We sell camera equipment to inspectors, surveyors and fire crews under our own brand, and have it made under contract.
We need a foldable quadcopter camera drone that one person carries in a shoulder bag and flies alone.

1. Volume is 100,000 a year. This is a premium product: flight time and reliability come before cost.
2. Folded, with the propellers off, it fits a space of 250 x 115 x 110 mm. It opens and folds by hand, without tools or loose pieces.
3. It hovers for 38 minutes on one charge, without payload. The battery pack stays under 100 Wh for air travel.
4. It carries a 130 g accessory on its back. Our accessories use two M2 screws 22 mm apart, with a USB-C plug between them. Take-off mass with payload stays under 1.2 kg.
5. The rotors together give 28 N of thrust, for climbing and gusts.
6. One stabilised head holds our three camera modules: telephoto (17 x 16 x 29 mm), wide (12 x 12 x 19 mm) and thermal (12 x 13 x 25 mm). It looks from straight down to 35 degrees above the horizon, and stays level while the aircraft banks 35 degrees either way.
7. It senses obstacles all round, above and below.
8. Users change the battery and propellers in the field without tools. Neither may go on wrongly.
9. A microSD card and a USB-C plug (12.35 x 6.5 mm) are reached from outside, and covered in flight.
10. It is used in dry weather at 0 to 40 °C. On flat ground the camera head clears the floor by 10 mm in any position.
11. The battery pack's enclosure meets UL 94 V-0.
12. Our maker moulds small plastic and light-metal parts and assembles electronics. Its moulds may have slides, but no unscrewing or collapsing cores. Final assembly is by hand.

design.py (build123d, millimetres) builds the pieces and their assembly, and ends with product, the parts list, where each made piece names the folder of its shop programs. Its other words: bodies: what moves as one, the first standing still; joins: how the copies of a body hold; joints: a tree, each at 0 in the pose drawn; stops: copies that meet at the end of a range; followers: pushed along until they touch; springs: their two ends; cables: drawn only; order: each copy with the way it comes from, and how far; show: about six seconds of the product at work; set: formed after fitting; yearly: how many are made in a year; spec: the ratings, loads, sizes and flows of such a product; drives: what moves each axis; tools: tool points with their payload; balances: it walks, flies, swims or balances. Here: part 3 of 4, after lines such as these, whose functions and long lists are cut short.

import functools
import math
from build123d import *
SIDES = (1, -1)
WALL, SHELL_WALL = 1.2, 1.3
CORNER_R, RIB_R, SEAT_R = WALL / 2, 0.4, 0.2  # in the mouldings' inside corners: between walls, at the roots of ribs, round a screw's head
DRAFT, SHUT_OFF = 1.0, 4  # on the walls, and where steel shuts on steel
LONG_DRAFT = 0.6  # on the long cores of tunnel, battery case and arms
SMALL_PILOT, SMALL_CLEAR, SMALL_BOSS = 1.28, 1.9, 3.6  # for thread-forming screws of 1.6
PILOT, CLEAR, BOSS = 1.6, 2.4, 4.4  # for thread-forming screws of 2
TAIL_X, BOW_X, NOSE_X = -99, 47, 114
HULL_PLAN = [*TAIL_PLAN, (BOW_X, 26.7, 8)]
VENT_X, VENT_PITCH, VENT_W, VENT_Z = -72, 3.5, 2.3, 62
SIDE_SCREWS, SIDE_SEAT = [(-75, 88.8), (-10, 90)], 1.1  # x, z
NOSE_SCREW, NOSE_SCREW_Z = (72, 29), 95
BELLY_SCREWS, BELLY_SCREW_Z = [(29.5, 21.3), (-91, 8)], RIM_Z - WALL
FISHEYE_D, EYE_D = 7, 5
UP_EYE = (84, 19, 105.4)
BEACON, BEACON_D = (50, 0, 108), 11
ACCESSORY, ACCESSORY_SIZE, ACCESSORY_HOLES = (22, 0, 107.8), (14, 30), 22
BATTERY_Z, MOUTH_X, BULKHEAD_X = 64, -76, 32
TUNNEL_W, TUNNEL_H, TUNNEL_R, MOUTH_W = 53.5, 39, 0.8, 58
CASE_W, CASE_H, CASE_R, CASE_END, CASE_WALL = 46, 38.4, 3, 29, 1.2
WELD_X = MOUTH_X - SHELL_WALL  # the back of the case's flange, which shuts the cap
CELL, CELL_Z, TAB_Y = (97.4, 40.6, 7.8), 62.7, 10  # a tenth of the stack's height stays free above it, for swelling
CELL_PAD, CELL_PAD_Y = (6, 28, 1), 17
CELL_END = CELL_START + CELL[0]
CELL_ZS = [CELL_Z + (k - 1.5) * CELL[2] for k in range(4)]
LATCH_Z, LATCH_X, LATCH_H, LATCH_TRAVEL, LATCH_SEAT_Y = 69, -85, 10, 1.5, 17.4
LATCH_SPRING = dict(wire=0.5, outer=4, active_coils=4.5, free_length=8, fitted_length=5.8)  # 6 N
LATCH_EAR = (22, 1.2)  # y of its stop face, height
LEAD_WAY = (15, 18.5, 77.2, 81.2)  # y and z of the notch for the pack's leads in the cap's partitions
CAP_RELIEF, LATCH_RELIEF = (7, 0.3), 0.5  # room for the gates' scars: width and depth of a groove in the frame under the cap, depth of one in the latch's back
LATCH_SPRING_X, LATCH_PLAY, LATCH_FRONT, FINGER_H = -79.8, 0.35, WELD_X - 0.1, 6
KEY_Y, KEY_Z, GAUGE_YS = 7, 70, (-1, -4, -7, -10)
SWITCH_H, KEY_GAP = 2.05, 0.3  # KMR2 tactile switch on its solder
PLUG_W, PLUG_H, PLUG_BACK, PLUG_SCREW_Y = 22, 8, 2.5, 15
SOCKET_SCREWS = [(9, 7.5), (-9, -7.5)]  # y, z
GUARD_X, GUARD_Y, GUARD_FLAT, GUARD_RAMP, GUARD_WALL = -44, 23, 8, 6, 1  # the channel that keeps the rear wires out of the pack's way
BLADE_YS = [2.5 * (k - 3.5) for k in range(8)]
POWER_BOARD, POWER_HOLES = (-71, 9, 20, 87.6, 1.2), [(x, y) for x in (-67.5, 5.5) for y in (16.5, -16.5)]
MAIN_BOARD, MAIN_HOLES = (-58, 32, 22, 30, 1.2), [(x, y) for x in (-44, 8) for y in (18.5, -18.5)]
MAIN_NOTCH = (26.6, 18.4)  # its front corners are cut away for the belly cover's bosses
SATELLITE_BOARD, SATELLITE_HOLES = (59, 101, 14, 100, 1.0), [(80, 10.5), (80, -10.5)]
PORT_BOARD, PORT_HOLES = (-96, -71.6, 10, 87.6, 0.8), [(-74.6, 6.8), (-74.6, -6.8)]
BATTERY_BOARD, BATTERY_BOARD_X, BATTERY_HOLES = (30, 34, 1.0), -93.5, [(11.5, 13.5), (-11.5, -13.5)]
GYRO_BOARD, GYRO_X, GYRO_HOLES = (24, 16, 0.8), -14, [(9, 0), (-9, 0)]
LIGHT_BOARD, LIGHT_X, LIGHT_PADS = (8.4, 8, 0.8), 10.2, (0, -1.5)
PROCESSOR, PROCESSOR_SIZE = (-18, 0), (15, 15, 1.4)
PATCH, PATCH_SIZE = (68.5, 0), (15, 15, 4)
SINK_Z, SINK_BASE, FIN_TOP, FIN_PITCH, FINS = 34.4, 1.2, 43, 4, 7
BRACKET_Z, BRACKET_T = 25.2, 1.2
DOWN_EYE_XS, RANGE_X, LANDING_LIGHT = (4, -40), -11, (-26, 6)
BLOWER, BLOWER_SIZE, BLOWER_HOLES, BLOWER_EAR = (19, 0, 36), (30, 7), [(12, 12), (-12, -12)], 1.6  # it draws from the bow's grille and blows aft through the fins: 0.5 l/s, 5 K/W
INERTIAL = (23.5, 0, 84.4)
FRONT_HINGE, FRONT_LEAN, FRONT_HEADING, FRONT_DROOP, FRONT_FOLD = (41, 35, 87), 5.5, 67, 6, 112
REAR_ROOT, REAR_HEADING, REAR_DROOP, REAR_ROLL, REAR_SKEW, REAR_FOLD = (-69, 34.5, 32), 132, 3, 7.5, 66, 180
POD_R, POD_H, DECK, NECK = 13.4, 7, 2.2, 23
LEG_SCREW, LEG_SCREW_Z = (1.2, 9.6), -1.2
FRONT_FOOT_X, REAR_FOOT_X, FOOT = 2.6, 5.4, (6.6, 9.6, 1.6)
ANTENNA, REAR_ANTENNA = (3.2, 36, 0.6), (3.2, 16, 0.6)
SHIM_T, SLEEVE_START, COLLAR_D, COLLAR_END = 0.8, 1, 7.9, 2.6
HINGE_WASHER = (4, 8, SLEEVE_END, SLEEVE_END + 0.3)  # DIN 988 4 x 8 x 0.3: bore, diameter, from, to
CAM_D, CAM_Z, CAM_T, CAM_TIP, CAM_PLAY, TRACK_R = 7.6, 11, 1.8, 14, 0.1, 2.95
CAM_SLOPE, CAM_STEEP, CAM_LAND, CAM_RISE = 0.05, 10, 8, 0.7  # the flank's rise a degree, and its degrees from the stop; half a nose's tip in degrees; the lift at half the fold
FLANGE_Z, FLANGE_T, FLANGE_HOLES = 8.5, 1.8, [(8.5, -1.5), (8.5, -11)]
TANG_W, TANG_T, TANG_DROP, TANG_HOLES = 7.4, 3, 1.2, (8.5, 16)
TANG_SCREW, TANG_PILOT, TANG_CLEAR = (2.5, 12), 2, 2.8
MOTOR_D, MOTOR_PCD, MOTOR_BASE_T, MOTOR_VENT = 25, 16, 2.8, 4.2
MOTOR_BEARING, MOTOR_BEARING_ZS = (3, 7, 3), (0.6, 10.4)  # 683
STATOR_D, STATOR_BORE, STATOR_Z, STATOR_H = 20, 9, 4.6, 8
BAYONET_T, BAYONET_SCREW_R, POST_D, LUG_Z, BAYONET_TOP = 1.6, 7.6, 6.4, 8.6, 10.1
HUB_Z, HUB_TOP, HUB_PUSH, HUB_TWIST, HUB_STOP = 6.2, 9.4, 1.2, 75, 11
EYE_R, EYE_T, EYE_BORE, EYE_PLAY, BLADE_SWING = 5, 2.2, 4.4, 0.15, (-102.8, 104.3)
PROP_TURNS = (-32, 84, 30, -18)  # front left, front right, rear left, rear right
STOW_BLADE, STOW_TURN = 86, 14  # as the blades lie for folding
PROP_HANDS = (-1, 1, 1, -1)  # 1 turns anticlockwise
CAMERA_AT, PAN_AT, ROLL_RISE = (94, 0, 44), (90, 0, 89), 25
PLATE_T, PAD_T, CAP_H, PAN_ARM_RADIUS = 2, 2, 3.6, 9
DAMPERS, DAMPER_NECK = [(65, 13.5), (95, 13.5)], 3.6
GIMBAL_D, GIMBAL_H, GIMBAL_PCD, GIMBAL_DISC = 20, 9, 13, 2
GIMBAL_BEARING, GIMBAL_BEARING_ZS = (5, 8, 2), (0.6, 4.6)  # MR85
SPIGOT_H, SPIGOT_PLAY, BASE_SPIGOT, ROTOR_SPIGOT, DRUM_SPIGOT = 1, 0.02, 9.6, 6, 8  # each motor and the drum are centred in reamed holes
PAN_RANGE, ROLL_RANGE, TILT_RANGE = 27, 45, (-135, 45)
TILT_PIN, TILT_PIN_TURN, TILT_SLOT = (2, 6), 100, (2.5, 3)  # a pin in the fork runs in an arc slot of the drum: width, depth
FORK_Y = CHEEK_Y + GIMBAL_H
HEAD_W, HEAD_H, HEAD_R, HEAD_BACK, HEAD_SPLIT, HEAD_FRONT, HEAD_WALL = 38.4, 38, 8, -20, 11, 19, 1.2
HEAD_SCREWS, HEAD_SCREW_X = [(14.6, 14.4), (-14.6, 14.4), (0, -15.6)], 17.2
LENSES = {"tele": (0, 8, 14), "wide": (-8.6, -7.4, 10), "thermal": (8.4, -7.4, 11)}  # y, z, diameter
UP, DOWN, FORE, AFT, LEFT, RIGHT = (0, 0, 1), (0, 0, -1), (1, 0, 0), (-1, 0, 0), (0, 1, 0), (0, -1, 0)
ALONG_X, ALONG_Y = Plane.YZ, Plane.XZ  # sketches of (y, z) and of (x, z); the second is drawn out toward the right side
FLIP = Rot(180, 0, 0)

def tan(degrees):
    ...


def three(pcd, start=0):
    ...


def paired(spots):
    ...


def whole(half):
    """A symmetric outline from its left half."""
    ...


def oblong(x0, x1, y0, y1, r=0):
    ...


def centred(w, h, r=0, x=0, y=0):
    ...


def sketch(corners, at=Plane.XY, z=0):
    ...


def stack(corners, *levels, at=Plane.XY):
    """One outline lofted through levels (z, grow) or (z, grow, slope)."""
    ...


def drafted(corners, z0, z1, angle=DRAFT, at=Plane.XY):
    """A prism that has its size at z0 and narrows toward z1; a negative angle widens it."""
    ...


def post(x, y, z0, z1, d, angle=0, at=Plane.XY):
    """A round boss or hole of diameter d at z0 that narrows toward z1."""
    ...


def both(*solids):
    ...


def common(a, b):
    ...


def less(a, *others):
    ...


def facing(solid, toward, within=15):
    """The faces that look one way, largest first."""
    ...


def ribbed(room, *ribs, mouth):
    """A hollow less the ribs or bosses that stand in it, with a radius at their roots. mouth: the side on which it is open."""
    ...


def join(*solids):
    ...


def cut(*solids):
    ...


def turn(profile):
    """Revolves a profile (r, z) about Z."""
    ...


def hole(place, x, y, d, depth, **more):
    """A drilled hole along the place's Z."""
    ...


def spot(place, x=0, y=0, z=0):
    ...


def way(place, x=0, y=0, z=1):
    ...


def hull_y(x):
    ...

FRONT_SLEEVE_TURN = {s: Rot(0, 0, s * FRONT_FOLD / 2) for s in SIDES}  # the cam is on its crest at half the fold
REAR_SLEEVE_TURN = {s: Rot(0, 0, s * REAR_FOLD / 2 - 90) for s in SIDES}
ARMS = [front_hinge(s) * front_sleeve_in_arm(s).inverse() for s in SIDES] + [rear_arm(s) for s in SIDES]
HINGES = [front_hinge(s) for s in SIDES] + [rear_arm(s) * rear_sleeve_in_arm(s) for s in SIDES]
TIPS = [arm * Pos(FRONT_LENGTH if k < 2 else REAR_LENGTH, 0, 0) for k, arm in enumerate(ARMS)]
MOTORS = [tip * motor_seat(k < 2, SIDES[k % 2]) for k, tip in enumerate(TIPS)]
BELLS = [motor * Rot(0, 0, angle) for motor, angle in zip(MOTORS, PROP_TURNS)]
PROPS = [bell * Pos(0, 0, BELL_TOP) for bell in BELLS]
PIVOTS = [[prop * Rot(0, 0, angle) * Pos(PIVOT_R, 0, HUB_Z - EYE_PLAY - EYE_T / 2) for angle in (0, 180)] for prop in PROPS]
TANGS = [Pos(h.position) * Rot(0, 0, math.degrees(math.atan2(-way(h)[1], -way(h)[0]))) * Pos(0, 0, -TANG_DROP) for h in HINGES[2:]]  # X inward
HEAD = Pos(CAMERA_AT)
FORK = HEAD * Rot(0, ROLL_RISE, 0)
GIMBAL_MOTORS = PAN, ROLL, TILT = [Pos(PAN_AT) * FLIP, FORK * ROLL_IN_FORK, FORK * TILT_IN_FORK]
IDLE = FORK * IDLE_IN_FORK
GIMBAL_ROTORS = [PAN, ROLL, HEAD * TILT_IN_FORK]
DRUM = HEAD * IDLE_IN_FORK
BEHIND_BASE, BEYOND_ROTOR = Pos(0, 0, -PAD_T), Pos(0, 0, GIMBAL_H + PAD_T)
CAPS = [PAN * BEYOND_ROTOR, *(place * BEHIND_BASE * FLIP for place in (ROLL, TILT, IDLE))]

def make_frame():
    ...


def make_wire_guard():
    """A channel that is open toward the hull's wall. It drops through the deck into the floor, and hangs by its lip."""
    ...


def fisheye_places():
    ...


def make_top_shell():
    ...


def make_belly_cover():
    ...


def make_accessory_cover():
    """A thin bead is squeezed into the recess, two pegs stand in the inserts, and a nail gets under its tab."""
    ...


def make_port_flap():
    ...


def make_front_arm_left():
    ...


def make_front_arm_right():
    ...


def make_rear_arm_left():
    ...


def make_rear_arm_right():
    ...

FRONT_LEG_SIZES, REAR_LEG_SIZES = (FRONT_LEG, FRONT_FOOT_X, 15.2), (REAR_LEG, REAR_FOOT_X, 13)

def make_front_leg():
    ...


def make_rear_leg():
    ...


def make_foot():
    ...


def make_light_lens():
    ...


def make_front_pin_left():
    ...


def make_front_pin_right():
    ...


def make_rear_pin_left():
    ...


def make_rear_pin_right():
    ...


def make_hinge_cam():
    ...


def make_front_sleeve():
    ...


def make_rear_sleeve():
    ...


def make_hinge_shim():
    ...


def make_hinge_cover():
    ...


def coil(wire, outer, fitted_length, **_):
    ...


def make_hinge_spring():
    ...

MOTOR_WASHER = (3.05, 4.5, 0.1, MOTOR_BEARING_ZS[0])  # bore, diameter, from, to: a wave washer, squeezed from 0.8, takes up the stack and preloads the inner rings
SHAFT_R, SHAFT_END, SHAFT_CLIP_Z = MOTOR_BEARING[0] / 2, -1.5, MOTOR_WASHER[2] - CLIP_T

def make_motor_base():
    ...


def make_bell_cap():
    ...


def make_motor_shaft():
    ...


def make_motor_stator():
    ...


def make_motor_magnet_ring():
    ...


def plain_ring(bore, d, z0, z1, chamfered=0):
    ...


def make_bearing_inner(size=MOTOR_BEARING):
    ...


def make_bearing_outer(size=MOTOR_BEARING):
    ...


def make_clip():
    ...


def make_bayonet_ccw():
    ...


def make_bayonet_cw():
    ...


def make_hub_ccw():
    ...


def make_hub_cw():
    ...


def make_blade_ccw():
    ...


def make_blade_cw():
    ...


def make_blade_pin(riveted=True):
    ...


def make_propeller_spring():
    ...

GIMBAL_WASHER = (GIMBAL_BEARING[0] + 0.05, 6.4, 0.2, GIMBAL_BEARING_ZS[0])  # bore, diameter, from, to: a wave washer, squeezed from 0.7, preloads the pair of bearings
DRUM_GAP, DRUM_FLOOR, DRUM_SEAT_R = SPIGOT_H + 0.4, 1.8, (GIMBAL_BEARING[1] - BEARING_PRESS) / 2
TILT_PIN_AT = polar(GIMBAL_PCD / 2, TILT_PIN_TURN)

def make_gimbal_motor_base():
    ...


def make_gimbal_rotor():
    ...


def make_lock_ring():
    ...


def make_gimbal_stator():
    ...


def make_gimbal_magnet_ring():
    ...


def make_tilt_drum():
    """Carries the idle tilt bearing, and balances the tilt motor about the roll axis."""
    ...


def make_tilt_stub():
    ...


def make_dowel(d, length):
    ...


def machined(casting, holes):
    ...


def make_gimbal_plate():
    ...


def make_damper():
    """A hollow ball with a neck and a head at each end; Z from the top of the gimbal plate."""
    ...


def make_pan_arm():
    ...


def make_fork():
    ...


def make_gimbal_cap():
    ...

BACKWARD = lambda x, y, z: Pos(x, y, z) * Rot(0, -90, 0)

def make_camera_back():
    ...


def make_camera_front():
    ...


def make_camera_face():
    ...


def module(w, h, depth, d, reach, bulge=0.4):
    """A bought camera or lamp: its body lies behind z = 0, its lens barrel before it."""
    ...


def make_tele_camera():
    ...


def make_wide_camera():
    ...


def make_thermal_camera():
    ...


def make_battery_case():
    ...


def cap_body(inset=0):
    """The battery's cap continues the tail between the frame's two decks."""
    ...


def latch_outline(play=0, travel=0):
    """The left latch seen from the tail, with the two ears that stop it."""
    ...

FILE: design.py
def cap_wing(up):
    """The core above (up = 1) or below (up = -1) the left latch's guide."""
    inner, step = LATCH_SEAT_Y + 0.1, LATCH_EAR[0] + 1.1
    guide, skin = LATCH_Z + up * (LATCH_H / 2 + 1.25), BATTERY_Z + up * (CASE_H / 2 - WALL + 0.02)
    ear = guide + up * LATCH_EAR[1]
    return drafted([(inner, skin, CORNER_R), (33, skin), (33, guide), (step, guide, CORNER_R), (step, ear), (inner, ear, CORNER_R)], WELD_X, TAIL_X, LONG_DRAFT, ALONG_X)


def make_battery_cap():
    guide, room = latch_outline(0.15, LATCH_TRAVEL), cap_body(WALL)
    room = room.fillet(CORNER_R, (facing(room, UP) + facing(room, DOWN)).edges() - facing(room, FORE).edges())
    # On each side of the board a partition backs the latch's spring and the cells' pad
    partition = drafted(centred(WALL, CASE_H, 0, LATCH_SEAT_Y - WALL / 2 + 0.1, BATTERY_Z), MOUTH_X, TAIL_X, -LONG_DRAFT, ALONG_X)
    with BuildPart() as cap:
        join(cap_body())
        cut(ribbed(room, *both(partition), mouth=FORE), *both(*(common(room, cap_wing(up)) for up in SIDES)))
        cut(*both(drafted(oblong(*LEAD_WAY, CORNER_R), WELD_X, LATCH_X - 3, LONG_DRAFT, ALONG_X)))
        cut(*both(drafted(guide, LATCH_X - 0.15, MOUTH_X + 1, -LONG_DRAFT, ALONG_X)))
        cut(*both(common(drafted(oblong(LATCH_SEAT_Y + 0.2, 26, LATCH_Z - 4.4, LATCH_Z + 4.4), LATCH_X, TAIL_X, DRAFT, ALONG_X), cap_body(WALL + 0.2))))
        join(*(post(y, BATTERY_Z + z, BATTERY_BOARD_X, TAIL_X + 0.6, SMALL_BOSS, -DRAFT, ALONG_X) for y, z in BATTERY_HOLES))
        cut(*(post(y, BATTERY_Z + z, BATTERY_BOARD_X, TAIL_X + 0.9, SMALL_PILOT, at=ALONG_X) for y, z in BATTERY_HOLES))
        # Four ribs run on into the corners of the case, and locate it for welding
        for y, z in paired([(side * (CASE_W / 2 - CASE_R - 0.6), CASE_H / 2 - CASE_WALL - 0.55) for side in SIDES]):
            rib = drafted(centred(1.2, 1, 0, y, BATTERY_Z + z), MOUTH_X + 1.5, TAIL_X, -LONG_DRAFT, ALONG_X)
            join(common(rib, stack(whole(HULL_PLAN), (40, -WALL / 2), (90, -WALL / 2))))
        cut(*(drafted(key, TAIL_X - 1, TAIL_X + 2, -DRAFT, ALONG_X) for key in key_outlines(0.1)))
    return cap.part


def key_outlines(play=0):
    return [centred(8 + 2 * play, 6 + 2 * play, 2, KEY_Y, KEY_Z), *(centred(1.2 + 2 * play, 4 + 2 * play, 0.5, y, KEY_Z) for y in GAUGE_YS)]


def make_battery_keypad():
    """The power key and the four light pipes of the charge gauge, on one mat."""
    x = TAIL_X + WALL
    with BuildPart() as pad:
        extrude(sketch(centred(25, 9, 1.5, 0, KEY_Z), ALONG_X, x), 0.8, dir=(1, 0, 0))
        extrude([sketch(key, ALONG_X, x) for key in key_outlines()], WALL + 0.2, dir=(-1, 0, 0))
        join(post(KEY_Y, KEY_Z, x + 0.5, BATTERY_BOARD_X - SWITCH_H - KEY_GAP, 2.5, at=ALONG_X), *(post(y, KEY_Z + z, x + 0.5, BATTERY_BOARD_X, 1.6, DRAFT, ALONG_X) for y, z in paired([(-11.2, 3.4), (1, 3.4), (9, 3.4)])))
    return pad.part


def make_battery_latch():
    """The left latch, about the height of its middle; turned over, it is the right one."""
    wall, hook = TUNNEL_W / 2 - 0.2, VENT_X + LATCH_PLAY
    plan = [(LATCH_X, 16), (LATCH_X, 26, 0.8), (-80, 29.2, 2), (LATCH_FRONT, 29.2, 0.5), (LATCH_FRONT, 16)]
    with BuildPart() as latch:
        join(common(drafted(latch_outline(), MOUTH_X, LATCH_X - 1, LONG_DRAFT, Plane(Pos(0, 0, -LATCH_Z) * ALONG_X.location)), drafted(plan, -10, 10, 0)))
        cut(drafted(oblong(17, LATCH_SEAT_Y + LATCH_SPRING["fitted_length"], -2.3, 2.3), LATCH_SPRING_X - 2.2, MOUTH_X, -LONG_DRAFT, ALONG_X))
        cut(drafted(oblong(17, LATCH_SEAT_Y + LATCH_TRAVEL + LATCH_RELIEF, -LATCH_H / 2, LATCH_H / 2), MOUTH_X, LATCH_X - 1, -LONG_DRAFT, ALONG_X))
        finger = [(WELD_X - 1, wall - 1.6), (hook + 2, wall - 1.5), (hook + 2, wall - 0.2), (hook + 0.4, wall + 1.2), (hook, wall + 1.2), (hook, wall), (WELD_X - 1, wall)]
        join(common(drafted(finger, -5, 5, 0), drafted(oblong(20, 30, -FINGER_H / 2, FINGER_H / 2), WELD_X - 2, hook + 3, DRAFT, ALONG_X)))
    return latch.part


def make_latch_spring():
    return coil(**LATCH_SPRING)


def slab(w, h, t, r=0.5):
    with BuildPart() as piece:
        with BuildSketch():
            RectangleRounded(w, h, r)
        extrude(amount=t)
    return piece.part


def make_cell():
    with BuildPart() as cell:
        Box(*CELL)
        fillet(cell.edges().filter_by(Axis.X), 1.5)
    return cell.part


def make_battery_socket():
    inside = CASE_END - CASE_WALL
    with BuildPart() as socket:
        extrude(sketch(centred(PLUG_W + 4, PLUG_H + 4, 0.5), ALONG_X, inside), 3, dir=(-1, 0, 0))
        extrude(sketch(centred(PLUG_W, PLUG_H, 0.5), ALONG_X, inside), CASE_WALL + 1.4, dir=(1, 0, 0))
        join(*(drafted(centred(4, 6, 1.5, y, z - math.copysign(1, z)), inside, inside - 4.6, 0, ALONG_X) for y, z in SOCKET_SCREWS))
        cut(*(post(y, z, inside - 5, inside, SMALL_PILOT, at=ALONG_X) for y, z in SOCKET_SCREWS))
        cut(*(stack(centred(0.6, 5.8, 0, y), (inside - 2.4, 0), (CASE_END + 0.4, 0), (CASE_END + 1.4, 0.6), at=ALONG_X) for y in BLADE_YS))  # each slot has a funnel
    return socket.part


def make_battery_plug():
    with BuildPart() as plug:
        extrude(sketch(centred(2 * PLUG_SCREW_Y + 5, PLUG_H + 3, 1), ALONG_X, BULKHEAD_X), WALL, dir=(-1, 0, 0))
        extrude(sketch(centred(PLUG_W, PLUG_H, 0.5), ALONG_X, BULKHEAD_X), PLUG_BACK, dir=(1, 0, 0))
        extrude([sketch(centred(0.6, 5, 0, y), ALONG_X, BULKHEAD_X) for y in BLADE_YS], 6, dir=(-1, 0, 0))
        cut(*both(post(PLUG_SCREW_Y, 0, 20, 40, SMALL_CLEAR, at=ALONG_X)))
    return plug.part


# ---------------------------------------------------------------- Boards, sensors and cooling

def board(outline, thickness, holes, d):
    with BuildPart() as piece:
        with BuildSketch():
            add(sketch(outline))
            for at in holes:
                with Locations(at):
                    Circle(d / 2, mode=Mode.SUBTRACT)
        extrude(amount=thickness)
    return piece.part


def deck_board(sizes, holes, d, notch=None):
    x0, x1, half, _, thickness = sizes
    front = [(notch[0], half, 1), (*notch, 2), (x1, notch[1], 1)] if notch else [(x1, half, 2)]
    return whole([(x0, half, 2), *front]), thickness, holes, d


BOARDS = {"power": deck_board(POWER_BOARD, POWER_HOLES, 1.8), "main": deck_board(MAIN_BOARD, MAIN_HOLES, 2.2, MAIN_NOTCH), "satellite": deck_board(SATELLITE_BOARD, SATELLITE_HOLES, 1.8),
          "port": deck_board(PORT_BOARD, PORT_HOLES, 1.8), "battery": (centred(*BATTERY_BOARD[:2], 2), BATTERY_BOARD[2], [(-y, z) for y, z in BATTERY_HOLES], 1.8),
          "gyro": (centred(*GYRO_BOARD[:2], 2), GYRO_BOARD[2], GYRO_HOLES, 1.8), "light": (centred(*LIGHT_BOARD[:2], 2.6), LIGHT_BOARD[2], [], 0)}


def make_power_board():
    return board(*BOARDS["power"])


def make_main_board():
    return board(*BOARDS["main"])


def make_satellite_board():
    return board(*BOARDS["satellite"])


def make_port_board():
    return board(*BOARDS["port"])


def make_battery_board():
    return board(*BOARDS["battery"])


def make_gyro_board():
    return board(*BOARDS["gyro"])


def make_light_board():
    return board(*BOARDS["light"])

def heat_sink_casting():
    x0, x1 = MAIN_HOLES[0][0], MAIN_HOLES[-1][0]
    board_top, top, ear = MAIN_BOARD[3] + MAIN_BOARD[4], SINK_Z + SINK_BASE, MAIN_HOLES[0][1] + 3
    with BuildPart() as sink:
        join(drafted(whole([(x0 - 3, ear, 3), (x0 + 3, ear, 2.5), (x0 + 5, 15, 2), (x1 - 5, 15, 2), (x1 - 3, ear, 2.5), (x1 + 3, ear, 3)]), SINK_Z, top, 2))
        join(*(drafted(oblong(x0 - 1, BLOWER[0] - BLOWER_SIZE[0] / 2 - 1, y - 0.55, y + 0.55, 0.5), FIN_TOP, top - 0.2, -1.5) for y in (FIN_PITCH * (k - FINS // 2) for k in range(FINS))))
        join(*(post(x, y, board_top, SINK_Z + 0.2, 4.6, -2) for x, y in MAIN_HOLES))
        join(drafted(centred(1.2, 2 * MAIN_HOLES[0][1], 0, x1 + 1), board_top + 0.4, SINK_Z + 0.2, -2))  # keeps the exhaust from the blower's intake
        join(drafted(centred(*PROCESSOR_SIZE[:2], 1.5, *PROCESSOR), board_top + PROCESSOR_SIZE[2] + 1, SINK_Z + 0.2, -5))
    return sink.part


SINK_HOLES = [hole(Pos(x, y, SINK_Z + SINK_BASE) * FLIP, 0, 0, CLEAR, 5.6) for x, y in MAIN_HOLES]
BRACKET_HOLES = [hole(Pos(x, y, BRACKET_Z + 2), 0, 0, CLEAR, 4) for x, y in MAIN_HOLES]


def make_heat_sink():
    return machined(heat_sink_casting(), SINK_HOLES)


def sensor_bracket_casting():
    x0, x1 = MAIN_HOLES[0][0], MAIN_HOLES[-1][0]
    top, ear = BRACKET_Z + BRACKET_T, MAIN_HOLES[0][1] + 3.6
    with BuildPart() as bracket:
        join(drafted(whole([(x0 - 3.6, ear, 3.4), (x0 + 3.6, ear, 3.4), (x0 + 4, 10.5, 2), (x1 - 4, 9, 2), (x1 - 3.6, ear, 3.4), (x1 + 3.6, ear, 3.4)]), BRACKET_Z, top, 2))
        join(*(post(x, y, top - 0.2, MAIN_BOARD[3], 6.8, 8) for x, y in MAIN_HOLES))
        cut(*(post(x, y, BRACKET_Z + 2, BRACKET_Z - 1, 4.1, -3) for x, y in MAIN_HOLES))
        cut(*(post(x, y, BRACKET_Z, top + 1, EYE_D + 0.1, -3) for x, y in [(x, 0) for x in DOWN_EYE_XS] + paired([LANDING_LIGHT])), drafted(centred(6.1, 12.1, 2, RANGE_X), BRACKET_Z, top + 1, -3))
    return bracket.part


def make_sensor_bracket():
    return machined(sensor_bracket_casting(), BRACKET_HOLES)


def make_corner_camera():
    return module(8, 7.6, 3.5, FISHEYE_D, 2.6, 1.3)


def make_vision_camera():
    return module(7, 7, 2.6, EYE_D, 2.8, 0.7)


def make_landing_light():
    return module(7, 7, 2, EYE_D, 3.4)


def make_beacon():
    return module(BEACON_D + 2, BEACON_D + 2, 2.5, BEACON_D, 2.4, 1.6)


def make_range_sensor():
    with BuildPart() as sensor:
        extrude(sketch(centred(9, 14, 1)), 2.4, dir=(0, 0, -1))
        extrude(sketch(centred(6, 12, 2)), 3.7, dir=(0, 0, 1))
        cut(*both(post(0, 3, 3.4, 4, 4)))
    return sensor.part


def make_accessory_socket():
    """USB-C: the opening is 8.4 x 2.6."""
    with BuildPart() as socket:
        extrude(sketch(centred(8, 13, 1)), 5.5, dir=(0, 0, -1))
        extrude(sketch(centred(3.2, 9, 1.4)), WALL - 0.1, dir=(0, 0, 1))
        cut(less(drafted(centred(2.6, 8.4, 1.2), -4.8, 2, 0), drafted(centred(0.7, 6.7), -6, 0, 0)))
    return socket.part


def make_blower():
    size, height = BLOWER_SIZE
    with BuildPart() as blower:
        extrude(sketch(centred(size, size, 3)), height, dir=(0, 0, 1))
        cut(less(post(0, 0, 0, height - 1, 21), post(0, 0, 0.6, height, 11), *(drafted(oblong(5, 10, 1.7, 2.2), 1, height, 0).rotate(Axis.Z, 24 * k) for k in range(15))))
        cut(drafted(oblong(-size, -9, -9, 13), 1, height - 1, 0))
        cut(*(post(x, y, z0, z1, d) for x, y in BLOWER_HOLES for z0, z1, d in ((0, BLOWER_EAR, 4.6), (BLOWER_EAR + WALL, height, 4.4), (0, height, SMALL_CLEAR))))
    return blower.part


def make_screw(d=2, length=6, head="pan"):
    """Thread-forming pan head, ISO 4762 cap or ISO 10642 countersunk."""
    r, big = d / 2, d * 0.95
    tip = [(0, -length), (0.2 * r, -length), (r, 0.8 * d - length)] if head == "pan" else [(0, -length), (0.75 * r, -length), (r, 0.12 * d - length)]
    top = {"pan": 0.83 * d, "cap": d, "countersunk": 0}[head]
    crown = {"pan": [(r, 0), (big, 0), (big, 0.48 * d), (0.65 * d, top)], "cap": [(r, 0), (big, 0), (big, 0.9 * d), (0.87 * d, top)], "countersunk": [(r, -0.62 * d), (1.12 * d, 0)]}[head]
    with BuildPart() as screw:
        turn([*tip, *crown, (0, top)])
        with BuildSketch(Plane.XY.offset(top)):
            RegularPolygon(0.4 * d, 6)
        extrude(amount=-0.45 * d, mode=Mode.SUBTRACT)
    return screw.part


# ---------------------------------------------------------------- Assembly

FORWARD = ALONG_X.location
FRONT_PINS = [Pos(hinge.position) for hinge in HINGES[:2]]
BATTERY_BOARD_AT = Pos(BATTERY_BOARD_X + BATTERY_BOARD[2], 0, BATTERY_Z) * Rot(0, 0, 180) * FORWARD
MAIN_TOP = MAIN_BOARD[3] + MAIN_BOARD[4]
SENSOR_Z = BRACKET_Z + BRACKET_T
ANTENNAS = [tip * Pos(x - FOOT[0] / 2 + WALL, 0, -length) * Rot(0, -DRAFT, 0) * Pos(0, 0, 3.6 + size[1] / 2) * FORWARD
            for tip, ((length, x, _), size) in zip(TIPS, [(FRONT_LEG_SIZES, ANTENNA)] * 2 + [(REAR_LEG_SIZES, REAR_ANTENNA)] * 2)]

if __name__ == "__main__":
    front_leg, rear_leg, foot, lens, light_board, antenna = make_front_leg(), make_rear_leg(), make_foot(), make_light_lens(), make_light_board(), slab(*ANTENNA)
    hinge_cam, hinge_spring, hinge_shim, hinge_cover, rear_sleeve, clip = make_hinge_cam(), make_hinge_spring(), make_hinge_shim(), make_hinge_cover(), make_rear_sleeve(), make_clip()
    motor_base, motor_stator, motor_ring, bell_cap, motor_shaft = make_motor_base(), make_motor_stator(), make_motor_magnet_ring(), make_bell_cap(), make_motor_shaft()
    motor_inner, motor_outer, gimbal_inner, gimbal_outer = make_bearing_inner(), make_bearing_outer(), make_bearing_inner(GIMBAL_BEARING), make_bearing_outer(GIMBAL_BEARING)
    motor_washer, propeller_spring, blade_pin = plain_ring(*MOTOR_WASHER), make_propeller_spring(), make_blade_pin()
    bayonets, hubs, blades = {1: make_bayonet_ccw(), -1: make_bayonet_cw()}, {1: make_hub_ccw(), -1: make_hub_cw()}, {1: make_blade_ccw(), -1: make_blade_cw()}
    gimbal_base, gimbal_rotor, gimbal_stator, gimbal_ring, lock_ring = make_gimbal_motor_base(), make_gimbal_rotor(), make_gimbal_stator(), make_gimbal_magnet_ring(), make_lock_ring()
    gimbal_cap, damper, cell, latch, latch_spring = make_gimbal_cap(), make_damper(), make_cell(), make_battery_latch(), make_latch_spring()
    corner_camera, vision_camera, landing_light, insert = make_corner_camera(), make_vision_camera(), make_landing_light(), plain_ring(2, 3, -4, 0)
    short_screw, small_screw, frame_screw, stack_screw = make_screw(1.6, 4), make_screw(1.6, 5), make_screw(2, 8), make_screw(2, 14)
    motor_screw, bayonet_screw, gimbal_screw, camera_screw = make_screw(2, 5, "cap"), make_screw(2, 4, "countersunk"), make_screw(1.6, 4, "cap"), make_screw(1.6, 10, "cap")
    assembly = Compound(children=[
        Location() * make_frame(),  # Frame-1
        Location() * make_top_shell(),  # Top shell-1
        Location() * make_belly_cover(),  # Belly cover-1
        Location() * make_accessory_cover(),  # Accessory cover-1
        Location() * make_port_flap(),  # Port flap-1
        ARMS[0] * make_front_arm_left(),  # Front arm left-1
        ARMS[1] * make_front_arm_right(),  # Front arm right-1
        ARMS[2] * make_rear_arm_left(),  # Rear arm left-1
        ARMS[3] * make_rear_arm_right(),  # Rear arm right-1
        *[tip * front_leg for tip in TIPS[:2]],  # Front leg
        *[tip * rear_leg for tip in TIPS[2:]],  # Rear leg
        *[tip * Pos(x, 0, -length) * foot for tip, (length, x, _) in zip(TIPS, [FRONT_LEG_SIZES] * 2 + [REAR_LEG_SIZES] * 2)],  # Foot
        *[tip * Pos(LIGHT_X + LIGHT_BOARD[2], 0, 0) * FORWARD * lens for tip in TIPS],  # Light lens
        *[tip * Pos(LIGHT_X, 0, 0) * FORWARD * light_board for tip in TIPS],  # Light board
        *[place * antenna for place in ANTENNAS[:2]],  # Antenna
        *[place * slab(*REAR_ANTENNA) for place in ANTENNAS[2:]],  # Rear antenna
        *[tip * Pos(x, y, LEG_SCREW_Z) * FLIP * small_screw for tip in TIPS for x, y in paired([LEG_SCREW])],  # Leg screw
        FRONT_PINS[0] * make_front_pin_left(),  # Front hinge pin left-1
        FRONT_PINS[1] * make_front_pin_right(),  # Front hinge pin right-1
        TANGS[0] * make_rear_pin_left(),  # Rear hinge pin left-1
        TANGS[1] * make_rear_pin_right(),  # Rear hinge pin right-1
        HINGES[0] * FRONT_SLEEVE_TURN[1] * make_front_sleeve(),  # Front hinge sleeve-1
        HINGES[1] * FRONT_SLEEVE_TURN[-1] * make_front_sleeve(),  # Front hinge sleeve-2
        *[hinge * REAR_SLEEVE_TURN[side] * rear_sleeve for hinge, side in zip(HINGES[2:], SIDES)],  # Rear hinge sleeve
        *[hinge * hinge_cam for hinge in HINGES],  # Hinge cam
        *[hinge * Pos(0, 0, COLLAR_END) * hinge_spring for hinge in HINGES],  # Hinge spring
        *[hinge * hinge_shim for hinge in HINGES],  # Hinge shim
        *[hinge * plain_ring(*HINGE_WASHER) for hinge in HINGES],  # Hinge washer
        *[hinge * Pos(0, 0, HINGE_WASHER[3]) * clip for hinge in HINGES],  # Hinge clip
        *[hinge * hinge_cover for hinge in HINGES],  # Hinge cover
        *[pin * Pos(x, side * y, FLANGE_Z + FLANGE_T) * frame_screw for pin, side in zip(FRONT_PINS, SIDES) for x, y in FLANGE_HOLES],  # Flange screw
        *[tang * Pos(x, 0, -TANG_T / 2) * FLIP * make_screw(*TANG_SCREW) for tang in TANGS for x in TANG_HOLES],  # Tang screw
        *[motor * motor_base for motor in MOTORS],  # Motor base
        *[motor * motor_stator for motor in MOTORS],  # Motor stator
        *[motor * Pos(0, 0, z) * motor_outer for motor in MOTORS for z in MOTOR_BEARING_ZS],  # Motor bearing outer
        *[motor * Pos(0, 0, z) * motor_inner for motor in MOTORS for z in MOTOR_BEARING_ZS],  # Motor bearing inner
        *[bell * motor_shaft for bell in BELLS],  # Motor shaft
        *[bell * bell_cap for bell in BELLS],  # Bell cap
        *[bell * motor_ring for bell in BELLS],  # Motor magnet ring
        *[motor * motor_washer for motor in MOTORS],  # Motor wave washer
        *[motor * Pos(0, 0, SHAFT_CLIP_Z) * clip for motor in MOTORS],  # Motor clip
        *[motor * Pos(x, y, -DECK) * FLIP * motor_screw for motor in MOTORS for x, y in three(MOTOR_PCD)],  # Motor screw
        *[prop * bayonets[1] for prop, hand in zip(PROPS, PROP_HANDS) if hand == 1],  # Bayonet CCW
        *[prop * bayonets[-1] for prop, hand in zip(PROPS, PROP_HANDS) if hand == -1],  # Bayonet CW
        *[prop * Pos(0, side * BAYONET_SCREW_R, BAYONET_T) * bayonet_screw for prop in PROPS for side in SIDES],  # Bayonet screw
        *[prop * Pos(0, 0, BAYONET_T) * propeller_spring for prop in PROPS],  # Propeller spring
        *[prop * hubs[1] for prop, hand in zip(PROPS, PROP_HANDS) if hand == 1],  # Propeller hub CCW
        *[prop * hubs[-1] for prop, hand in zip(PROPS, PROP_HANDS) if hand == -1],  # Propeller hub CW
        *[pivot * blades[1] for pair, hand in zip(PIVOTS, PROP_HANDS) if hand == 1 for pivot in pair],  # Propeller blade CCW
        *[pivot * blades[-1] for pair, hand in zip(PIVOTS, PROP_HANDS) if hand == -1 for pivot in pair],  # Propeller blade CW
        *[pivot * blade_pin for pair in PIVOTS for pivot in pair],  # Blade rivet
        Location() * make_gimbal_plate(),  # Gimbal plate-1
        *[Pos(x, y, PAN_AT[2] + PLATE_T) * damper for x, y in paired(DAMPERS)],  # Damper
        Location() * make_pan_arm(),  # Pan arm-1
        FORK * make_fork(),  # Fork-1
        *[place * gimbal_base for place in GIMBAL_MOTORS],  # Gimbal motor base
        *[place * gimbal_stator for place in GIMBAL_MOTORS],  # Gimbal stator
        *[place * Pos(0, 0, z) * gimbal_outer for place in GIMBAL_MOTORS for z in GIMBAL_BEARING_ZS],  # Gimbal bearing outer
        *[place * Pos(0, 0, z) * gimbal_inner for place in GIMBAL_MOTORS for z in GIMBAL_BEARING_ZS],  # Gimbal bearing inner
        IDLE * Pos(0, 0, DRUM_GAP) * gimbal_outer,  # Gimbal bearing outer-7
        IDLE * Pos(0, 0, DRUM_GAP) * gimbal_inner,  # Gimbal bearing inner-7
        *[place * gimbal_rotor for place in GIMBAL_ROTORS],  # Gimbal rotor
        *[place * gimbal_ring for place in GIMBAL_ROTORS],  # Gimbal magnet ring
        *[place * plain_ring(*GIMBAL_WASHER) for place in GIMBAL_ROTORS],  # Gimbal wave washer
        *[place * lock_ring for place in GIMBAL_ROTORS],  # Lock ring
        *[place * BEHIND_BASE * Pos(x, y, 0) * FLIP * gimbal_screw for place in GIMBAL_MOTORS for x, y in three(GIMBAL_PCD)],  # Gimbal base screw
        *[place * BEYOND_ROTOR * Pos(x, y, 0) * gimbal_screw for place in GIMBAL_ROTORS[:2] for x, y in three(GIMBAL_PCD)],  # Gimbal rotor screw
        *[GIMBAL_ROTORS[2] * Pos(x, y, FORK_Y - HEAD_W / 2 + HEAD_WALL + (HEAD_SPLIT - x) * tan(DRAFT)) * gimbal_screw for x, y in three(GIMBAL_PCD)],  # Gimbal rotor screw
        *[place * gimbal_cap for place in CAPS],  # Gimbal cap
        DRUM * make_tilt_drum(),  # Tilt drum-1
        IDLE * make_tilt_stub(),  # Tilt stub-1
        IDLE * BEHIND_BASE * Pos(*TILT_PIN_AT) * make_dowel(*TILT_PIN),  # Tilt stop pin-1
        *[DRUM * Pos(x, y, GIMBAL_H - DRUM_FLOOR) * FLIP * gimbal_screw for x, y in three(GIMBAL_PCD, 60)],  # Drum screw
        HEAD * make_camera_back(),  # Camera back-1
        HEAD * make_camera_front(),  # Camera front-1
        HEAD * make_camera_face(),  # Camera face-1
        HEAD * Pos(HEAD_FRONT - 3, *LENSES["tele"][:2]) * FORWARD * make_tele_camera(),  # Tele camera-1
        HEAD * Pos(HEAD_FRONT - 3, *LENSES["wide"][:2]) * FORWARD * make_wide_camera(),  # Wide camera-1
        HEAD * Pos(HEAD_FRONT - 3, *LENSES["thermal"][:2]) * FORWARD * make_thermal_camera(),  # Thermal camera-1
        *[HEAD * Pos(HEAD_SCREW_X, y, z) * FORWARD * camera_screw for y, z in HEAD_SCREWS],  # Camera screw
        HEAD * Pos(GYRO_X, 0, 0) * FORWARD * make_gyro_board(),  # Gyro board-1
        *[HEAD * Pos(GYRO_X + GYRO_BOARD[2], y, z) * FORWARD * gimbal_screw for y, z in GYRO_HOLES],  # Gyro screw
        Location() * make_battery_case(),  # Battery case-1
        Location() * make_battery_cap(),  # Battery cap-1
        Location() * make_battery_keypad(),  # Battery keypad-1
        BATTERY_BOARD_AT * make_battery_board(),  # Battery board-1
        *[Pos(BATTERY_BOARD_X + BATTERY_BOARD[2], y, BATTERY_Z + z) * FORWARD * small_screw for y, z in BATTERY_HOLES],  # Battery screw
        *[Pos(CELL_END - CELL[0] / 2, 0, z) * cell for z in CELL_ZS],  # Cell
        *[Pos(x, side * CELL_PAD_Y, CELL_Z) * FORWARD * slab(*CELL_PAD) for x in (CELL_END, WELD_X) for side in SIDES],  # End pad
        *[Pos(0, 0, LATCH_Z) * Rot(angle, 0, 0) * latch for angle in (0, 180)],  # Battery latch
        *[Pos(LATCH_SPRING_X, side * LATCH_SEAT_Y, LATCH_Z) * Rot(-side * 90, 0, 0) * latch_spring for side in SIDES],  # Latch spring
        Pos(0, 0, BATTERY_Z) * make_battery_socket(),  # Battery socket-1
        *[Pos(CASE_END, y, BATTERY_Z + z) * FORWARD * small_screw for y, z in SOCKET_SCREWS],  # Socket screw
        *[Pos(GUARD_X, 0, 0) * Rot(0, 0, angle) * make_wire_guard() for angle in (0, 180)],  # Wire guard
        Pos(0, 0, BATTERY_Z) * make_battery_plug(),  # Battery plug-1
        *[BACKWARD(BULKHEAD_X - WALL, side * PLUG_SCREW_Y, BATTERY_Z) * small_screw for side in SIDES],  # Plug screw
        Pos(0, 0, POWER_BOARD[3]) * make_power_board(),  # Power board-1
        Pos(0, 0, PORT_BOARD[3]) * make_port_board(),  # Port board-1
        Pos(0, 0, SATELLITE_BOARD[3]) * make_satellite_board(),  # Satellite board-1
        Pos(*PATCH, SATELLITE_BOARD[3] + SATELLITE_BOARD[4]) * slab(*PATCH_SIZE, 2),  # Patch antenna-1
        Pos(BLOWER) * make_blower(),  # Blower-1
        *[Pos(x, y, b[3] + b[4]) * small_screw for b, holes in ((POWER_BOARD, POWER_HOLES), (SATELLITE_BOARD, SATELLITE_HOLES)) for x, y in holes],  # Board screw
        *[Pos(BLOWER) * Pos(x, y, BLOWER_EAR) * FLIP * small_screw for x, y in BLOWER_HOLES],  # Board screw
        *[Pos(x, y, PORT_BOARD[3] + PORT_BOARD[4]) * short_screw for x, y in PORT_HOLES],  # Port screw
        Pos(INERTIAL) * slab(13, 13, 2),  # Inertial pad-1
        Pos(INERTIAL) * Pos(0, 0, 2) * slab(13, 13, 6, 1),  # Inertial module-1
        Pos(0, 0, MAIN_BOARD[3]) * make_main_board(),  # Main board-1
        Pos(*PROCESSOR, MAIN_TOP) * slab(*PROCESSOR_SIZE),  # Processor-1
        Pos(*PROCESSOR, MAIN_TOP + PROCESSOR_SIZE[2]) * slab(14, 14, 1),  # Thermal pad-1
        Location() * make_heat_sink(),  # Heat sink-1
        Location() * make_sensor_bracket(),  # Sensor bracket-1
        *[Pos(x, y, BRACKET_Z + 2) * FLIP * stack_screw for x, y in MAIN_HOLES],  # Stack screw
        *[Pos(x, 0, SENSOR_Z) * FLIP * vision_camera for x in DOWN_EYE_XS],  # Vision camera
        *[Pos(UP_EYE[0], side * UP_EYE[1], UP_EYE[2]) * vision_camera for side in SIDES],  # Vision camera
        *[place * Pos(0, 0, -2.6) * Rot(0, 0, 90) * corner_camera for place in fisheye_places()],  # Corner camera
        *[Pos(x, y, SENSOR_Z) * FLIP * landing_light for x, y in paired([LANDING_LIGHT])],  # Landing light
        Pos(RANGE_X, 0, SENSOR_Z) * FLIP * make_range_sensor(),  # Range sensor-1
        Pos(BEACON) * make_beacon(),  # Beacon-1
        Pos(ACCESSORY) * Pos(0, 0, -WALL) * make_accessory_socket(),  # Accessory socket-1
        *[Pos(ACCESSORY) * Pos(0, side * ACCESSORY_HOLES / 2, 0) * insert for side in SIDES],  # Insert
        *[Pos(x, side * (hull_y(x) - SIDE_SEAT), z) * Rot(-side * 90, 0, 0) * small_screw for side in SIDES for x, z in SIDE_SCREWS],  # Side screw
        *[Pos(x, y, NOSE_SCREW_Z) * FLIP * frame_screw for x, y in paired([NOSE_SCREW])],  # Nose screw
        *[Pos(x, y, BELLY_SCREW_Z) * FLIP * frame_screw for x, y in paired(BELLY_SCREWS)],  # Belly screw
    ])


# ---------------------------------------------------------------- Product

GREY, DARK, BLACK, DARK_PAINT, ANODISED = "#8d8e92 plastic", "#3a3b3e plastic", "black plastic", "#3c3d40 paint", "black anodised aluminium"
MADE = {
    ("PC-ABS", GREY): ["Top shell", "Belly cover", "Front leg", "Rear leg", "Hinge cover"],
    ("PA6-GF30", GREY): ["Frame", "Front arm left", "Front arm right", "Rear arm left", "Rear arm right"],
    ("PC-ABS V0", GREY): ["Battery cap"],
    ("PC-ABS V0", BLACK): ["Battery case"],
    ("PC-ABS V0", "#77787c plastic"): ["Battery latch"],
    ("TPE", GREY): ["Accessory cover", "Port flap"],
    ("silicone", "#55565a plastic"): ["Foot", "Damper", "Battery keypad"],  # the keypad is of a translucent grade, rated V-0 at 0.8
    ("PC", "#5cffa8 plastic"): ["Light lens"],  # frosted, and green only when lit
    ("stainless steel 420", "stainless steel"): ["Front hinge pin left", "Front hinge pin right", "Rear hinge pin left", "Rear hinge pin right", "Front hinge sleeve", "Rear hinge sleeve", "Hinge cam", "Motor shaft"],
    ("stainless steel 304", "stainless steel"): ["Propeller spring", "Latch spring"],
    ("spring steel", "steel"): ["Hinge spring"],
    ("acetal (POM)", DARK): ["Hinge shim"],
    ("aluminium 6061-T6", ANODISED): ["Motor base", "Bell cap"],
    ("aluminium 6061-T6", DARK_PAINT): ["Gimbal motor base", "Tilt drum"],
    ("aluminium 7075-T6", DARK_PAINT): ["Gimbal rotor"],
    ("brass C360", "brass"): ["Lock ring", "Tilt stub"],
    ("PA6-GF30", BLACK): ["Bayonet CCW", "Bayonet CW", "Propeller hub CCW", "Propeller hub CW"],
    ("PA6-GF30", DARK): ["Propeller blade CCW", "Propeller blade CW"],
    ("aluminium A380", DARK_PAINT): ["Gimbal plate", "Pan arm", "Fork", "Camera back", "Camera front"],
    ("aluminium A380", "aluminium"): ["Heat sink", "Sensor bracket"],
    ("PC-ABS", DARK): ["Gimbal cap", "Wire guard"],
    ("PC", BLACK): ["Camera face"],
    ("FR4", "black"): ["Power board", "Main board", "Satellite board", "Port board", "Battery board", "Gyro board", "Light board"],
}
# Every machine screw comes with a locking patch on its thread
STANDARD = {
    "TAPPING 1.6x4": ["Port screw"], "TAPPING 1.6x5": ["Leg screw", "Board screw", "Side screw", "Battery screw", "Socket screw", "Plug screw"], "TAPPING 2.5x12": ["Tang screw"],
    "TAPPING 2x8": ["Flange screw", "Nose screw", "Belly screw"], "TAPPING 2x14": ["Stack screw"], "ISO4762 M2x5": ["Motor screw"], "ISO10642 M2x4": ["Bayonet screw"],
    "ISO4762 M1.6x4": ["Gimbal base screw", "Gimbal rotor screw", "Drum screw", "Gyro screw"], "ISO4762 M1.6x10": ["Camera screw"],
    "DIN6799 2.3": ["Hinge clip", "Motor clip"], "BEARING 683": ["Motor bearing outer", "Motor bearing inner"], "INSERT M2x4": ["Insert"], "ISO2338 2x6": ["Tilt stop pin"],
}
ROTOR_MOTOR = "frameless brushless outrunner motor 2008, 12 teeth, 14 magnets, 700 KV, 15.4 V 57 W, 8 A peak"
GIMBAL_MOTOR = "frameless brushless gimbal motor 1603 with Hall angle sensors, 5 V 1 A"
UNITS = {  # name as sold, material, finish, grams
    "Motor stator": (ROTOR_MOTOR, "copper", "copper", 14),
    "Motor magnet ring": (ROTOR_MOTOR, "steel", "#1d1d20 paint", 9),
    "Motor wave washer": ("wave spring washer 3 x 4.5, free height 0.8, 10 N at 0.5", "spring steel", "steel", 0.01),  # drawn flat at its fitted height
    "Gimbal wave washer": ("wave spring washer 5 x 6.4, free height 0.7, 10 N at 0.4", "spring steel", "steel", 0.01),  # drawn flat at its fitted height
    "Hinge washer": ("hardened shim washer DIN 988 4 x 8 x 0.3", "spring steel", "steel", 0.09),
    "Gimbal stator": (GIMBAL_MOTOR, "copper", "copper", 3),
    "Gimbal magnet ring": (GIMBAL_MOTOR, "steel", DARK_PAINT, 3),
    "Gimbal bearing outer": ("ball bearing MR85, 5 x 8 x 2", "steel", "steel", 0.2),
    "Gimbal bearing inner": ("ball bearing MR85, 5 x 8 x 2", "steel", "steel", 0.1),
    "Tele camera": ("telephoto camera module, 1/2 inch, 12 MP, 15 degrees", "glass", "#141c30 plastic", 14),
    "Wide camera": ("wide camera module, 1/2 inch, 48 MP, 84 degrees", "glass", "#141c30 plastic", 5),
    "Thermal camera": ("thermal camera module 640 x 512, germanium lens, 61 degrees", "glass", "#4a3550 plastic", 9),
    "Corner camera": ("fisheye vision camera module, barrel 7", "glass", BLACK, 0.9),
    "Vision camera": ("vision camera module, barrel 5", "glass", BLACK, 0.5),
    "Range sensor": ("infrared time-of-flight range sensor module", "PC", BLACK, 1),
    "Landing light": ("white LED module with lens, 5 V 0.5 W", "PC", "#f4f0dc plastic", 0.4),
    "Beacon": ("LED strobe module with dome, 5 V 0.3 W", "PC", "#fff8e6 plastic", 1.2),
    "Cell": ("lithium polymer pouch cell 7.8 x 40.6 x 97.4, 3.85 V 5000 mAh 10 C, with thermistor; protection on the pack's board", "aluminium", "aluminium", 73),
    "End pad": ("self-adhesive foam pad 6 x 28 x 1", "foam", "black rubber", 0.05),
    "Battery socket": ("battery blade connector, female, 8 poles at 2.5, 45 A", "PBT-GF30 V0", BLACK, 3),
    "Battery plug": ("battery blade connector, male, 8 poles at 2.5, 45 A", "PBT-GF30 V0", BLACK, 4),
    "Accessory socket": ("USB-C panel socket module", "stainless steel 304", "steel", 1),
    "Antenna": ("printed dipole antenna 2.4 and 5.8 GHz, self-adhesive", "FR4", BLACK, 0.3),
    "Rear antenna": ("printed meander antenna 2.4 and 5.8 GHz, self-adhesive", "FR4", BLACK, 0.15),
    "Patch antenna": ("ceramic satellite patch antenna 15 x 15 x 4", "ceramic", "#e6cfa0 plastic", 4),
    "Blower": ("blower fan 30 x 30 x 7, 5 V 0.8 W", "PBT-GF30", BLACK, 7),
    "Inertial module": ("weighted inertial sensor module with barometer", "aluminium", "aluminium", 5),
    "Inertial pad": ("self-adhesive damping foam pad 13 x 13 x 2", "foam", "black rubber", 0.1),
    "Processor": ("vision and flight processor, BGA 15 x 15, 5 W", "epoxy", BLACK, 1),
    "Thermal pad": ("thermal pad 14 x 14, 1.25 thick", "silicone", "#6fb4e8 plastic", 0.6),  # drawn as squeezed, to 1
}


def copies(name, *numbers):
    return [f"{name}-{n}" for n in numbers]


def batch(name, size, k=0):
    """The k-th batch of that many copies."""
    return copies(name, *range(k * size + 1, (k + 1) * size + 1))


def put(names, source=None, travel=20, **more):
    step = {"put": [names] if isinstance(names, str) else names, **more}
    return step if source is None else {**step, "from": list(source), "travel": travel}


def joint(name, kind, on, moves, place, axis=None, **more):
    return {"name": name, "type": kind, "on": on, "moves": moves, "at": spot(place), "axis": axis or way(place), **more}


CORNERS = ("front left", "front right", "rear left", "rear right")
ARM_NAMES = ("Front arm left-1", "Front arm right-1", "Rear arm left-1", "Rear arm right-1")
bodies, joins, joints, stops, followers, springs, drives = {"frame": ["Frame-1"]}, [], [], [], [], [], []
arm_steps, propeller_steps, stowed = [], [], {}
# Before the arms fold, each hub is turned across its arm and both blades are laid back along it
for k, corner in enumerate(CORNERS):
    stowed |= {f"{corner} rotor": 90 - PROP_TURNS[k] + SIDES[k % 2] * STOW_TURN, f"{corner} blade 1": STOW_BLADE, f"{corner} blade 2": -STOW_BLADE}

for k, corner in enumerate(CORNERS):
    n, front, side, hand = k + 1, k < 2, SIDES[k % 2], PROP_HANDS[k]
    end, turning = "Front" if front else "Rear", "CCW" if hand == 1 else "CW"
    arm, pin, sleeve_copy, leg_copy = ARM_NAMES[k], f"{end} hinge pin {corner.split()[1]}-1", f"{end} hinge sleeve-{k % 2 + 1}", f"{end} leg-{k % 2 + 1}"
    hub, blade_copies, rivets = f"Propeller hub {turning}-{k // 2 + 1}", batch(f"Propeller blade {turning}", 2, k // 2), batch("Blade rivet", 2, k)
    outers, inners = batch("Motor bearing outer", 2, k), batch("Motor bearing inner", 2, k)
    one = lambda name: f"{name}-{n}"
    antenna_copy, bayonet_copy = one("Antenna") if front else f"Rear antenna-{k - 1}", f"Bayonet {turning}-{k // 2 + 1}"
    hinge, up, down, below = HINGES[k], way(MOTORS[k]), way(MOTORS[k], z=-1), way(TIPS[k], z=-1)
    outward, inward = way(hinge), way(hinge, z=-1)
    bodies[f"{corner} arm"] = [arm, sleeve_copy, leg_copy, antenna_copy, *map(one, ("Foot", "Light lens", "Light board", "Hinge cover", "Motor base", "Motor stator")), *outers, *batch("Leg screw", 2, k), *batch("Motor screw", 3, k)]
    bodies[f"{corner} cam"] = [one("Hinge cam")]
    bodies[f"{corner} rotor"] = [*map(one, ("Motor shaft", "Bell cap", "Motor magnet ring", "Motor wave washer", "Motor clip", "Propeller spring")), bayonet_copy, *inners, *batch("Bayonet screw", 2, k)]
    bodies[f"{corner} hub"] = [hub, *rivets]
    # The inner rings are a push fit on the ground shaft, and lie between its collar and its clip
    # The hinge cover sticks with a soft adhesive, and is prised off to change the arm
    joins += [[arm, sleeve_copy, "overmould"], [one("Hinge cover"), sleeve_copy, "glue"], [one("Hinge clip"), pin, "snap"], [one("Foot"), leg_copy, "press"], [one("Light lens"), arm, "glue"],
              [one("Light board"), one("Light lens"), "glue"], [antenna_copy, leg_copy, "glue"], [one("Motor stator"), one("Motor base"), "glue"],
              [one("Motor shaft"), one("Bell cap"), "press"], [one("Motor magnet ring"), one("Bell cap"), "glue"], [one("Motor clip"), one("Motor shaft"), "snap"],
              *([c, one("Motor base"), "press"] for c in outers), *([c, one("Motor shaft"), "press"] for c in inners), *([c, hub, "stake"] for c in rivets)]
    fold = FRONT_FOLD if front else REAR_FOLD
    joints += [joint(f"{corner} fold", "hinge", "frame", f"{corner} arm", hinge * Pos(0, 0, CAM_Z), way(hinge, z=-side), range=[0, fold], holds_by=[one("Hinge cam"), sleeve_copy], after={**stowed, f"{CORNERS[k + 2]} fold": REAR_FOLD} if front else stowed, lifted=True),
               joint(f"{corner} cam", "slide", "frame", f"{corner} cam", hinge * Pos(0, 0, CAM_Z), range=[-CAM_RISE - 0.3, 0]),
               joint(f"{corner} rotor", "hinge", f"{corner} arm", f"{corner} rotor", MOTORS[k] * Pos(0, 0, STATOR_Z)),
               joint(f"{corner} release", "slide", f"{corner} rotor", f"{corner} hub", PROPS[k] * Pos(0, 0, HUB_Z), down, range=[0, HUB_PUSH])]
    swing = sorted(hand * angle for angle in BLADE_SWING)
    for b, (blade_copy, pivot) in enumerate(zip(blade_copies, PIVOTS[k]), 1):
        bodies[f"{corner} blade {b}"] = [blade_copy]
        joints.append(joint(f"{corner} blade {b}", "hinge", f"{corner} hub", f"{corner} blade {b}", pivot, range=swing, holds_by="load"))  # the spin holds the blades out
        stops += [{"joint": f"{corner} blade {b}", "at": at, "between": [blade_copy, hub]} for at in swing]
    stops += [{"joint": f"{corner} fold", "at": at, "between": [arm, "Frame-1"]} for at in (0, fold)]
    followers.append({"joint": f"{corner} cam", "between": [one("Hinge cam"), sleeve_copy], "toward": 1})
    springs.append({"copy": one("Hinge spring"), "from": ["frame", spot(hinge, z=COLLAR_END)], "to": [f"{corner} cam", spot(hinge, z=CAM_Z)]})
    springs.append({"copy": one("Propeller spring"), "from": [f"{corner} rotor", spot(PROPS[k], z=BAYONET_T)], "to": [f"{corner} hub", spot(PROPS[k], z=HUB_Z)]})
    # 700 KV gives 0.0136 N m an ampere: 0.05 N m at 3.7 A, 0.11 N m at 8 A. A propeller lifts 2.4 N at 4400 rpm and 0.037 N m, and 7 N at 7500 rpm and the peak torque
    drives.append({"joint": f"{corner} rotor", "by": [one("Motor stator"), one("Motor magnet ring")], "rated": 0.05, "peak": 0.109, "speed": 7500 * 6, "brake": False})
    arm_steps += [
        {"group": f"{corner} bell", "steps": [put(one("Bell cap")), put(one("Motor shaft"), down), put(one("Motor magnet ring"), down)]},
        # An anvil backs the upper inner ring through the empty lower seat while the shaft goes in; a sleeve then pushes the lower bearing home by both rings
        {"group": f"{corner} motor", "steps": [put(one("Motor base")), put([outers[1], inners[1]], up), put(one("Motor stator"), up), put(f"@{corner} bell", up), put([outers[0], inners[0]], down),
                                               put(one("Motor wave washer"), down), put(one("Motor clip"), way(MOTORS[k], -1, 0, 0))]},
        {"group": f"{corner} leg", "steps": [put(leg_copy), put(one("Foot"), below), put(antenna_copy, way(TIPS[k]), 60)]},
        {"group": f"{corner} light", "steps": [put(one("Light lens")), put(one("Light board"), way(TIPS[k], -1, 0, 0), 10)]},
        {"group": f"{corner} arm", "steps": [put(sleeve_copy), put(arm, outward), put(f"@{corner} motor", up), put(batch("Motor screw", 3, k), down),
                                             put(f"@{corner} light", below), put(f"@{corner} leg", below), put(batch("Leg screw", 2, k), below)]}]
    if front:
        arm_steps += [put(pin, inward, 40), put(batch("Flange screw", 2, k), UP)]
    else:
        arm_steps += [put(pin, DOWN), put(batch("Tang screw", 2, k - 2), DOWN)]
    # Spring and cam go onto the pin in plain view; a fixture holds the arm against the spring while the clip goes in
    arm_steps += [*(put(copy, outward) for copy in (one("Hinge shim"), one("Hinge spring"), one("Hinge cam"), f"@{corner} arm", one("Hinge washer"))),
                  put(one("Hinge clip"), way(hinge, -1, 0, 0), 10), put(one("Hinge cover"), outward, 10)]
    propeller_steps += [put(bayonet_copy, up), put(batch("Bayonet screw", 2, k), up), put(one("Propeller spring"), along=bayonet_copy),
                        {"group": f"{corner} propeller", "steps": [put(hub), put(blade_copies, down, 10), put(rivets, down)]},
                        put(f"@{corner} propeller", up, 15, turn={"at": spot(PROPS[k]), "axis": up, "angle": hand * HUB_TWIST})]

GIMBAL_LINKS = ("frame", "pan arm", "fork", "camera")  # the plate floats on its dampers, but is counted with the frame
bodies["pan arm"] = ["Pan arm-1", *copies("Gimbal cap", 1, 2)]
bodies["fork"] = ["Fork-1", "Tilt stub-1", "Tilt stop pin-1", "Gimbal bearing inner-7", *copies("Gimbal cap", 3, 4)]
CAMERA_MODULES = ["Tele camera-1", "Wide camera-1", "Thermal camera-1"]
bodies["camera"] = ["Camera back-1", "Camera front-1", "Camera face-1", *CAMERA_MODULES, "Gyro board-1", "Tilt drum-1", "Gimbal bearing outer-7", *batch("Camera screw", 3), *batch("Drum screw", 3), *batch("Gyro screw", 2)]
gimbal_steps = []
GIMBAL_AXES = (("pan", [-PAN_RANGE, PAN_RANGE], ["Pan arm-1", "Gimbal plate-1"]), ("roll", [-ROLL_RANGE, ROLL_RANGE], ["Fork-1", "Pan arm-1"]), ("tilt", list(TILT_RANGE), ["Tilt drum-1", "Tilt stop pin-1"]))
for k, (name, reach, meeting) in enumerate(GIMBAL_AXES):
    one = lambda piece: f"{piece}-{k + 1}"
    place, outers, inners = GIMBAL_MOTORS[k], batch("Gimbal bearing outer", 2, k), batch("Gimbal bearing inner", 2, k)
    up, down = way(place), way(place, z=-1)
    bodies[GIMBAL_LINKS[k]] += [one("Gimbal motor base"), one("Gimbal stator"), *outers, *batch("Gimbal base screw", 3, k)]
    bodies[GIMBAL_LINKS[k + 1]] += [one("Gimbal rotor"), one("Gimbal magnet ring"), one("Gimbal wave washer"), one("Lock ring"), *inners, *batch("Gimbal rotor screw", 3, k)]
    joins += [[one("Gimbal stator"), one("Gimbal motor base"), "glue"], [one("Gimbal magnet ring"), one("Gimbal rotor"), "glue"], [one("Lock ring"), one("Gimbal rotor"), "press"],
              *([c, one("Gimbal motor base"), "press"] for c in outers)]
    joints.append(joint(name, "hinge", GIMBAL_LINKS[k], GIMBAL_LINKS[k + 1], place * Pos(0, 0, GIMBAL_H / 2), up if name == "roll" else down, range=reach))
    stops += [{"joint": name, "at": at, "between": meeting} for at in reach]
    # 4.2 mN m a root watt gives 0.005 N m at 1.4 W and 0.009 N m at 5 W. The camera is 0.002 N m out of balance about its tilt axis, and less about the others
    drives.append({"joint": name, "by": [one("Gimbal stator"), one("Gimbal magnet ring")], "rated": 0.005, "peak": 0.009, "speed": 100, "brake": False})
    gimbal_steps += [{"group": f"{name} rotor", "steps": [put(one("Gimbal rotor")), put(one("Gimbal magnet ring"), down)]},
                     {"group": f"{name} motor", "steps": [put(one("Gimbal motor base")), put([outers[0], inners[0]], down), put([outers[1], inners[1]], up), put(one("Gimbal stator"), up), put(f"@{name} rotor", up),
                                                          put(one("Gimbal wave washer"), down), put(one("Lock ring"), down)]}]
gimbal_steps += [
    {"group": "lenses", "steps": [put("Camera front-1"), put(CAMERA_MODULES, AFT, 30)]},
    {"group": "camera", "steps": [put("Camera back-1"), put("@tilt motor", RIGHT), put(batch("Gimbal rotor screw", 3, 2), LEFT, 50), put("Tilt drum-1", LEFT), put(batch("Drum screw", 3), LEFT),
                                  put(["Gimbal bearing outer-7", "Gimbal bearing inner-7"], LEFT), put("Gyro board-1", FORE, 30), put(batch("Gyro screw", 2), FORE, 30), put("@lenses", FORE, 30),
                                  put(batch("Camera screw", 3), FORE), put("Camera face-1", FORE)]},
    {"group": "gimbal", "steps": [put("Pan arm-1"), put("@pan motor", UP), put(batch("Gimbal rotor screw", 3, 0), DOWN), put("Gimbal cap-1", DOWN, 8), put("@roll motor", way(ROLL), 10),
                                  put(batch("Gimbal base screw", 3, 1), way(ROLL, z=-1)), put("Gimbal cap-2", way(ROLL, z=-1)), put("Fork-1", way(ROLL)), put(batch("Gimbal rotor screw", 3, 1), way(ROLL)),
                                  put("@camera", path=[[0, SPIGOT_H + 0.2, 0], way(ROLL, z=40)]), put(batch("Gimbal base screw", 3, 2), RIGHT), put(["Tilt stub-1", "Tilt stop pin-1"], LEFT), put("Gimbal cap-3", RIGHT), put("Gimbal cap-4", LEFT),
                                  put("Gimbal plate-1", UP), put(batch("Gimbal base screw", 3, 0), UP), put(batch("Damper", 4), UP)]},
    put("@gimbal", DOWN, 80)]

CELLS = batch("Cell", 4)
bodies["battery"] = ["Battery case-1", "Battery cap-1", "Battery keypad-1", "Battery board-1", "Battery socket-1", *CELLS, *batch("End pad", 4), *batch("Socket screw", 2), *batch("Battery screw", 2), *batch("Latch spring", 2)]
joints.append(joint("battery", "slide", "frame", "battery", Pos(MOUTH_X, 0, BATTERY_Z), AFT, range=[0, BULKHEAD_X - MOUTH_X + 2], comes_out=True, after={"left latch": LATCH_TRAVEL, "right latch": LATCH_TRAVEL}, holds_by=["Battery latch-1", "Frame-1"]))
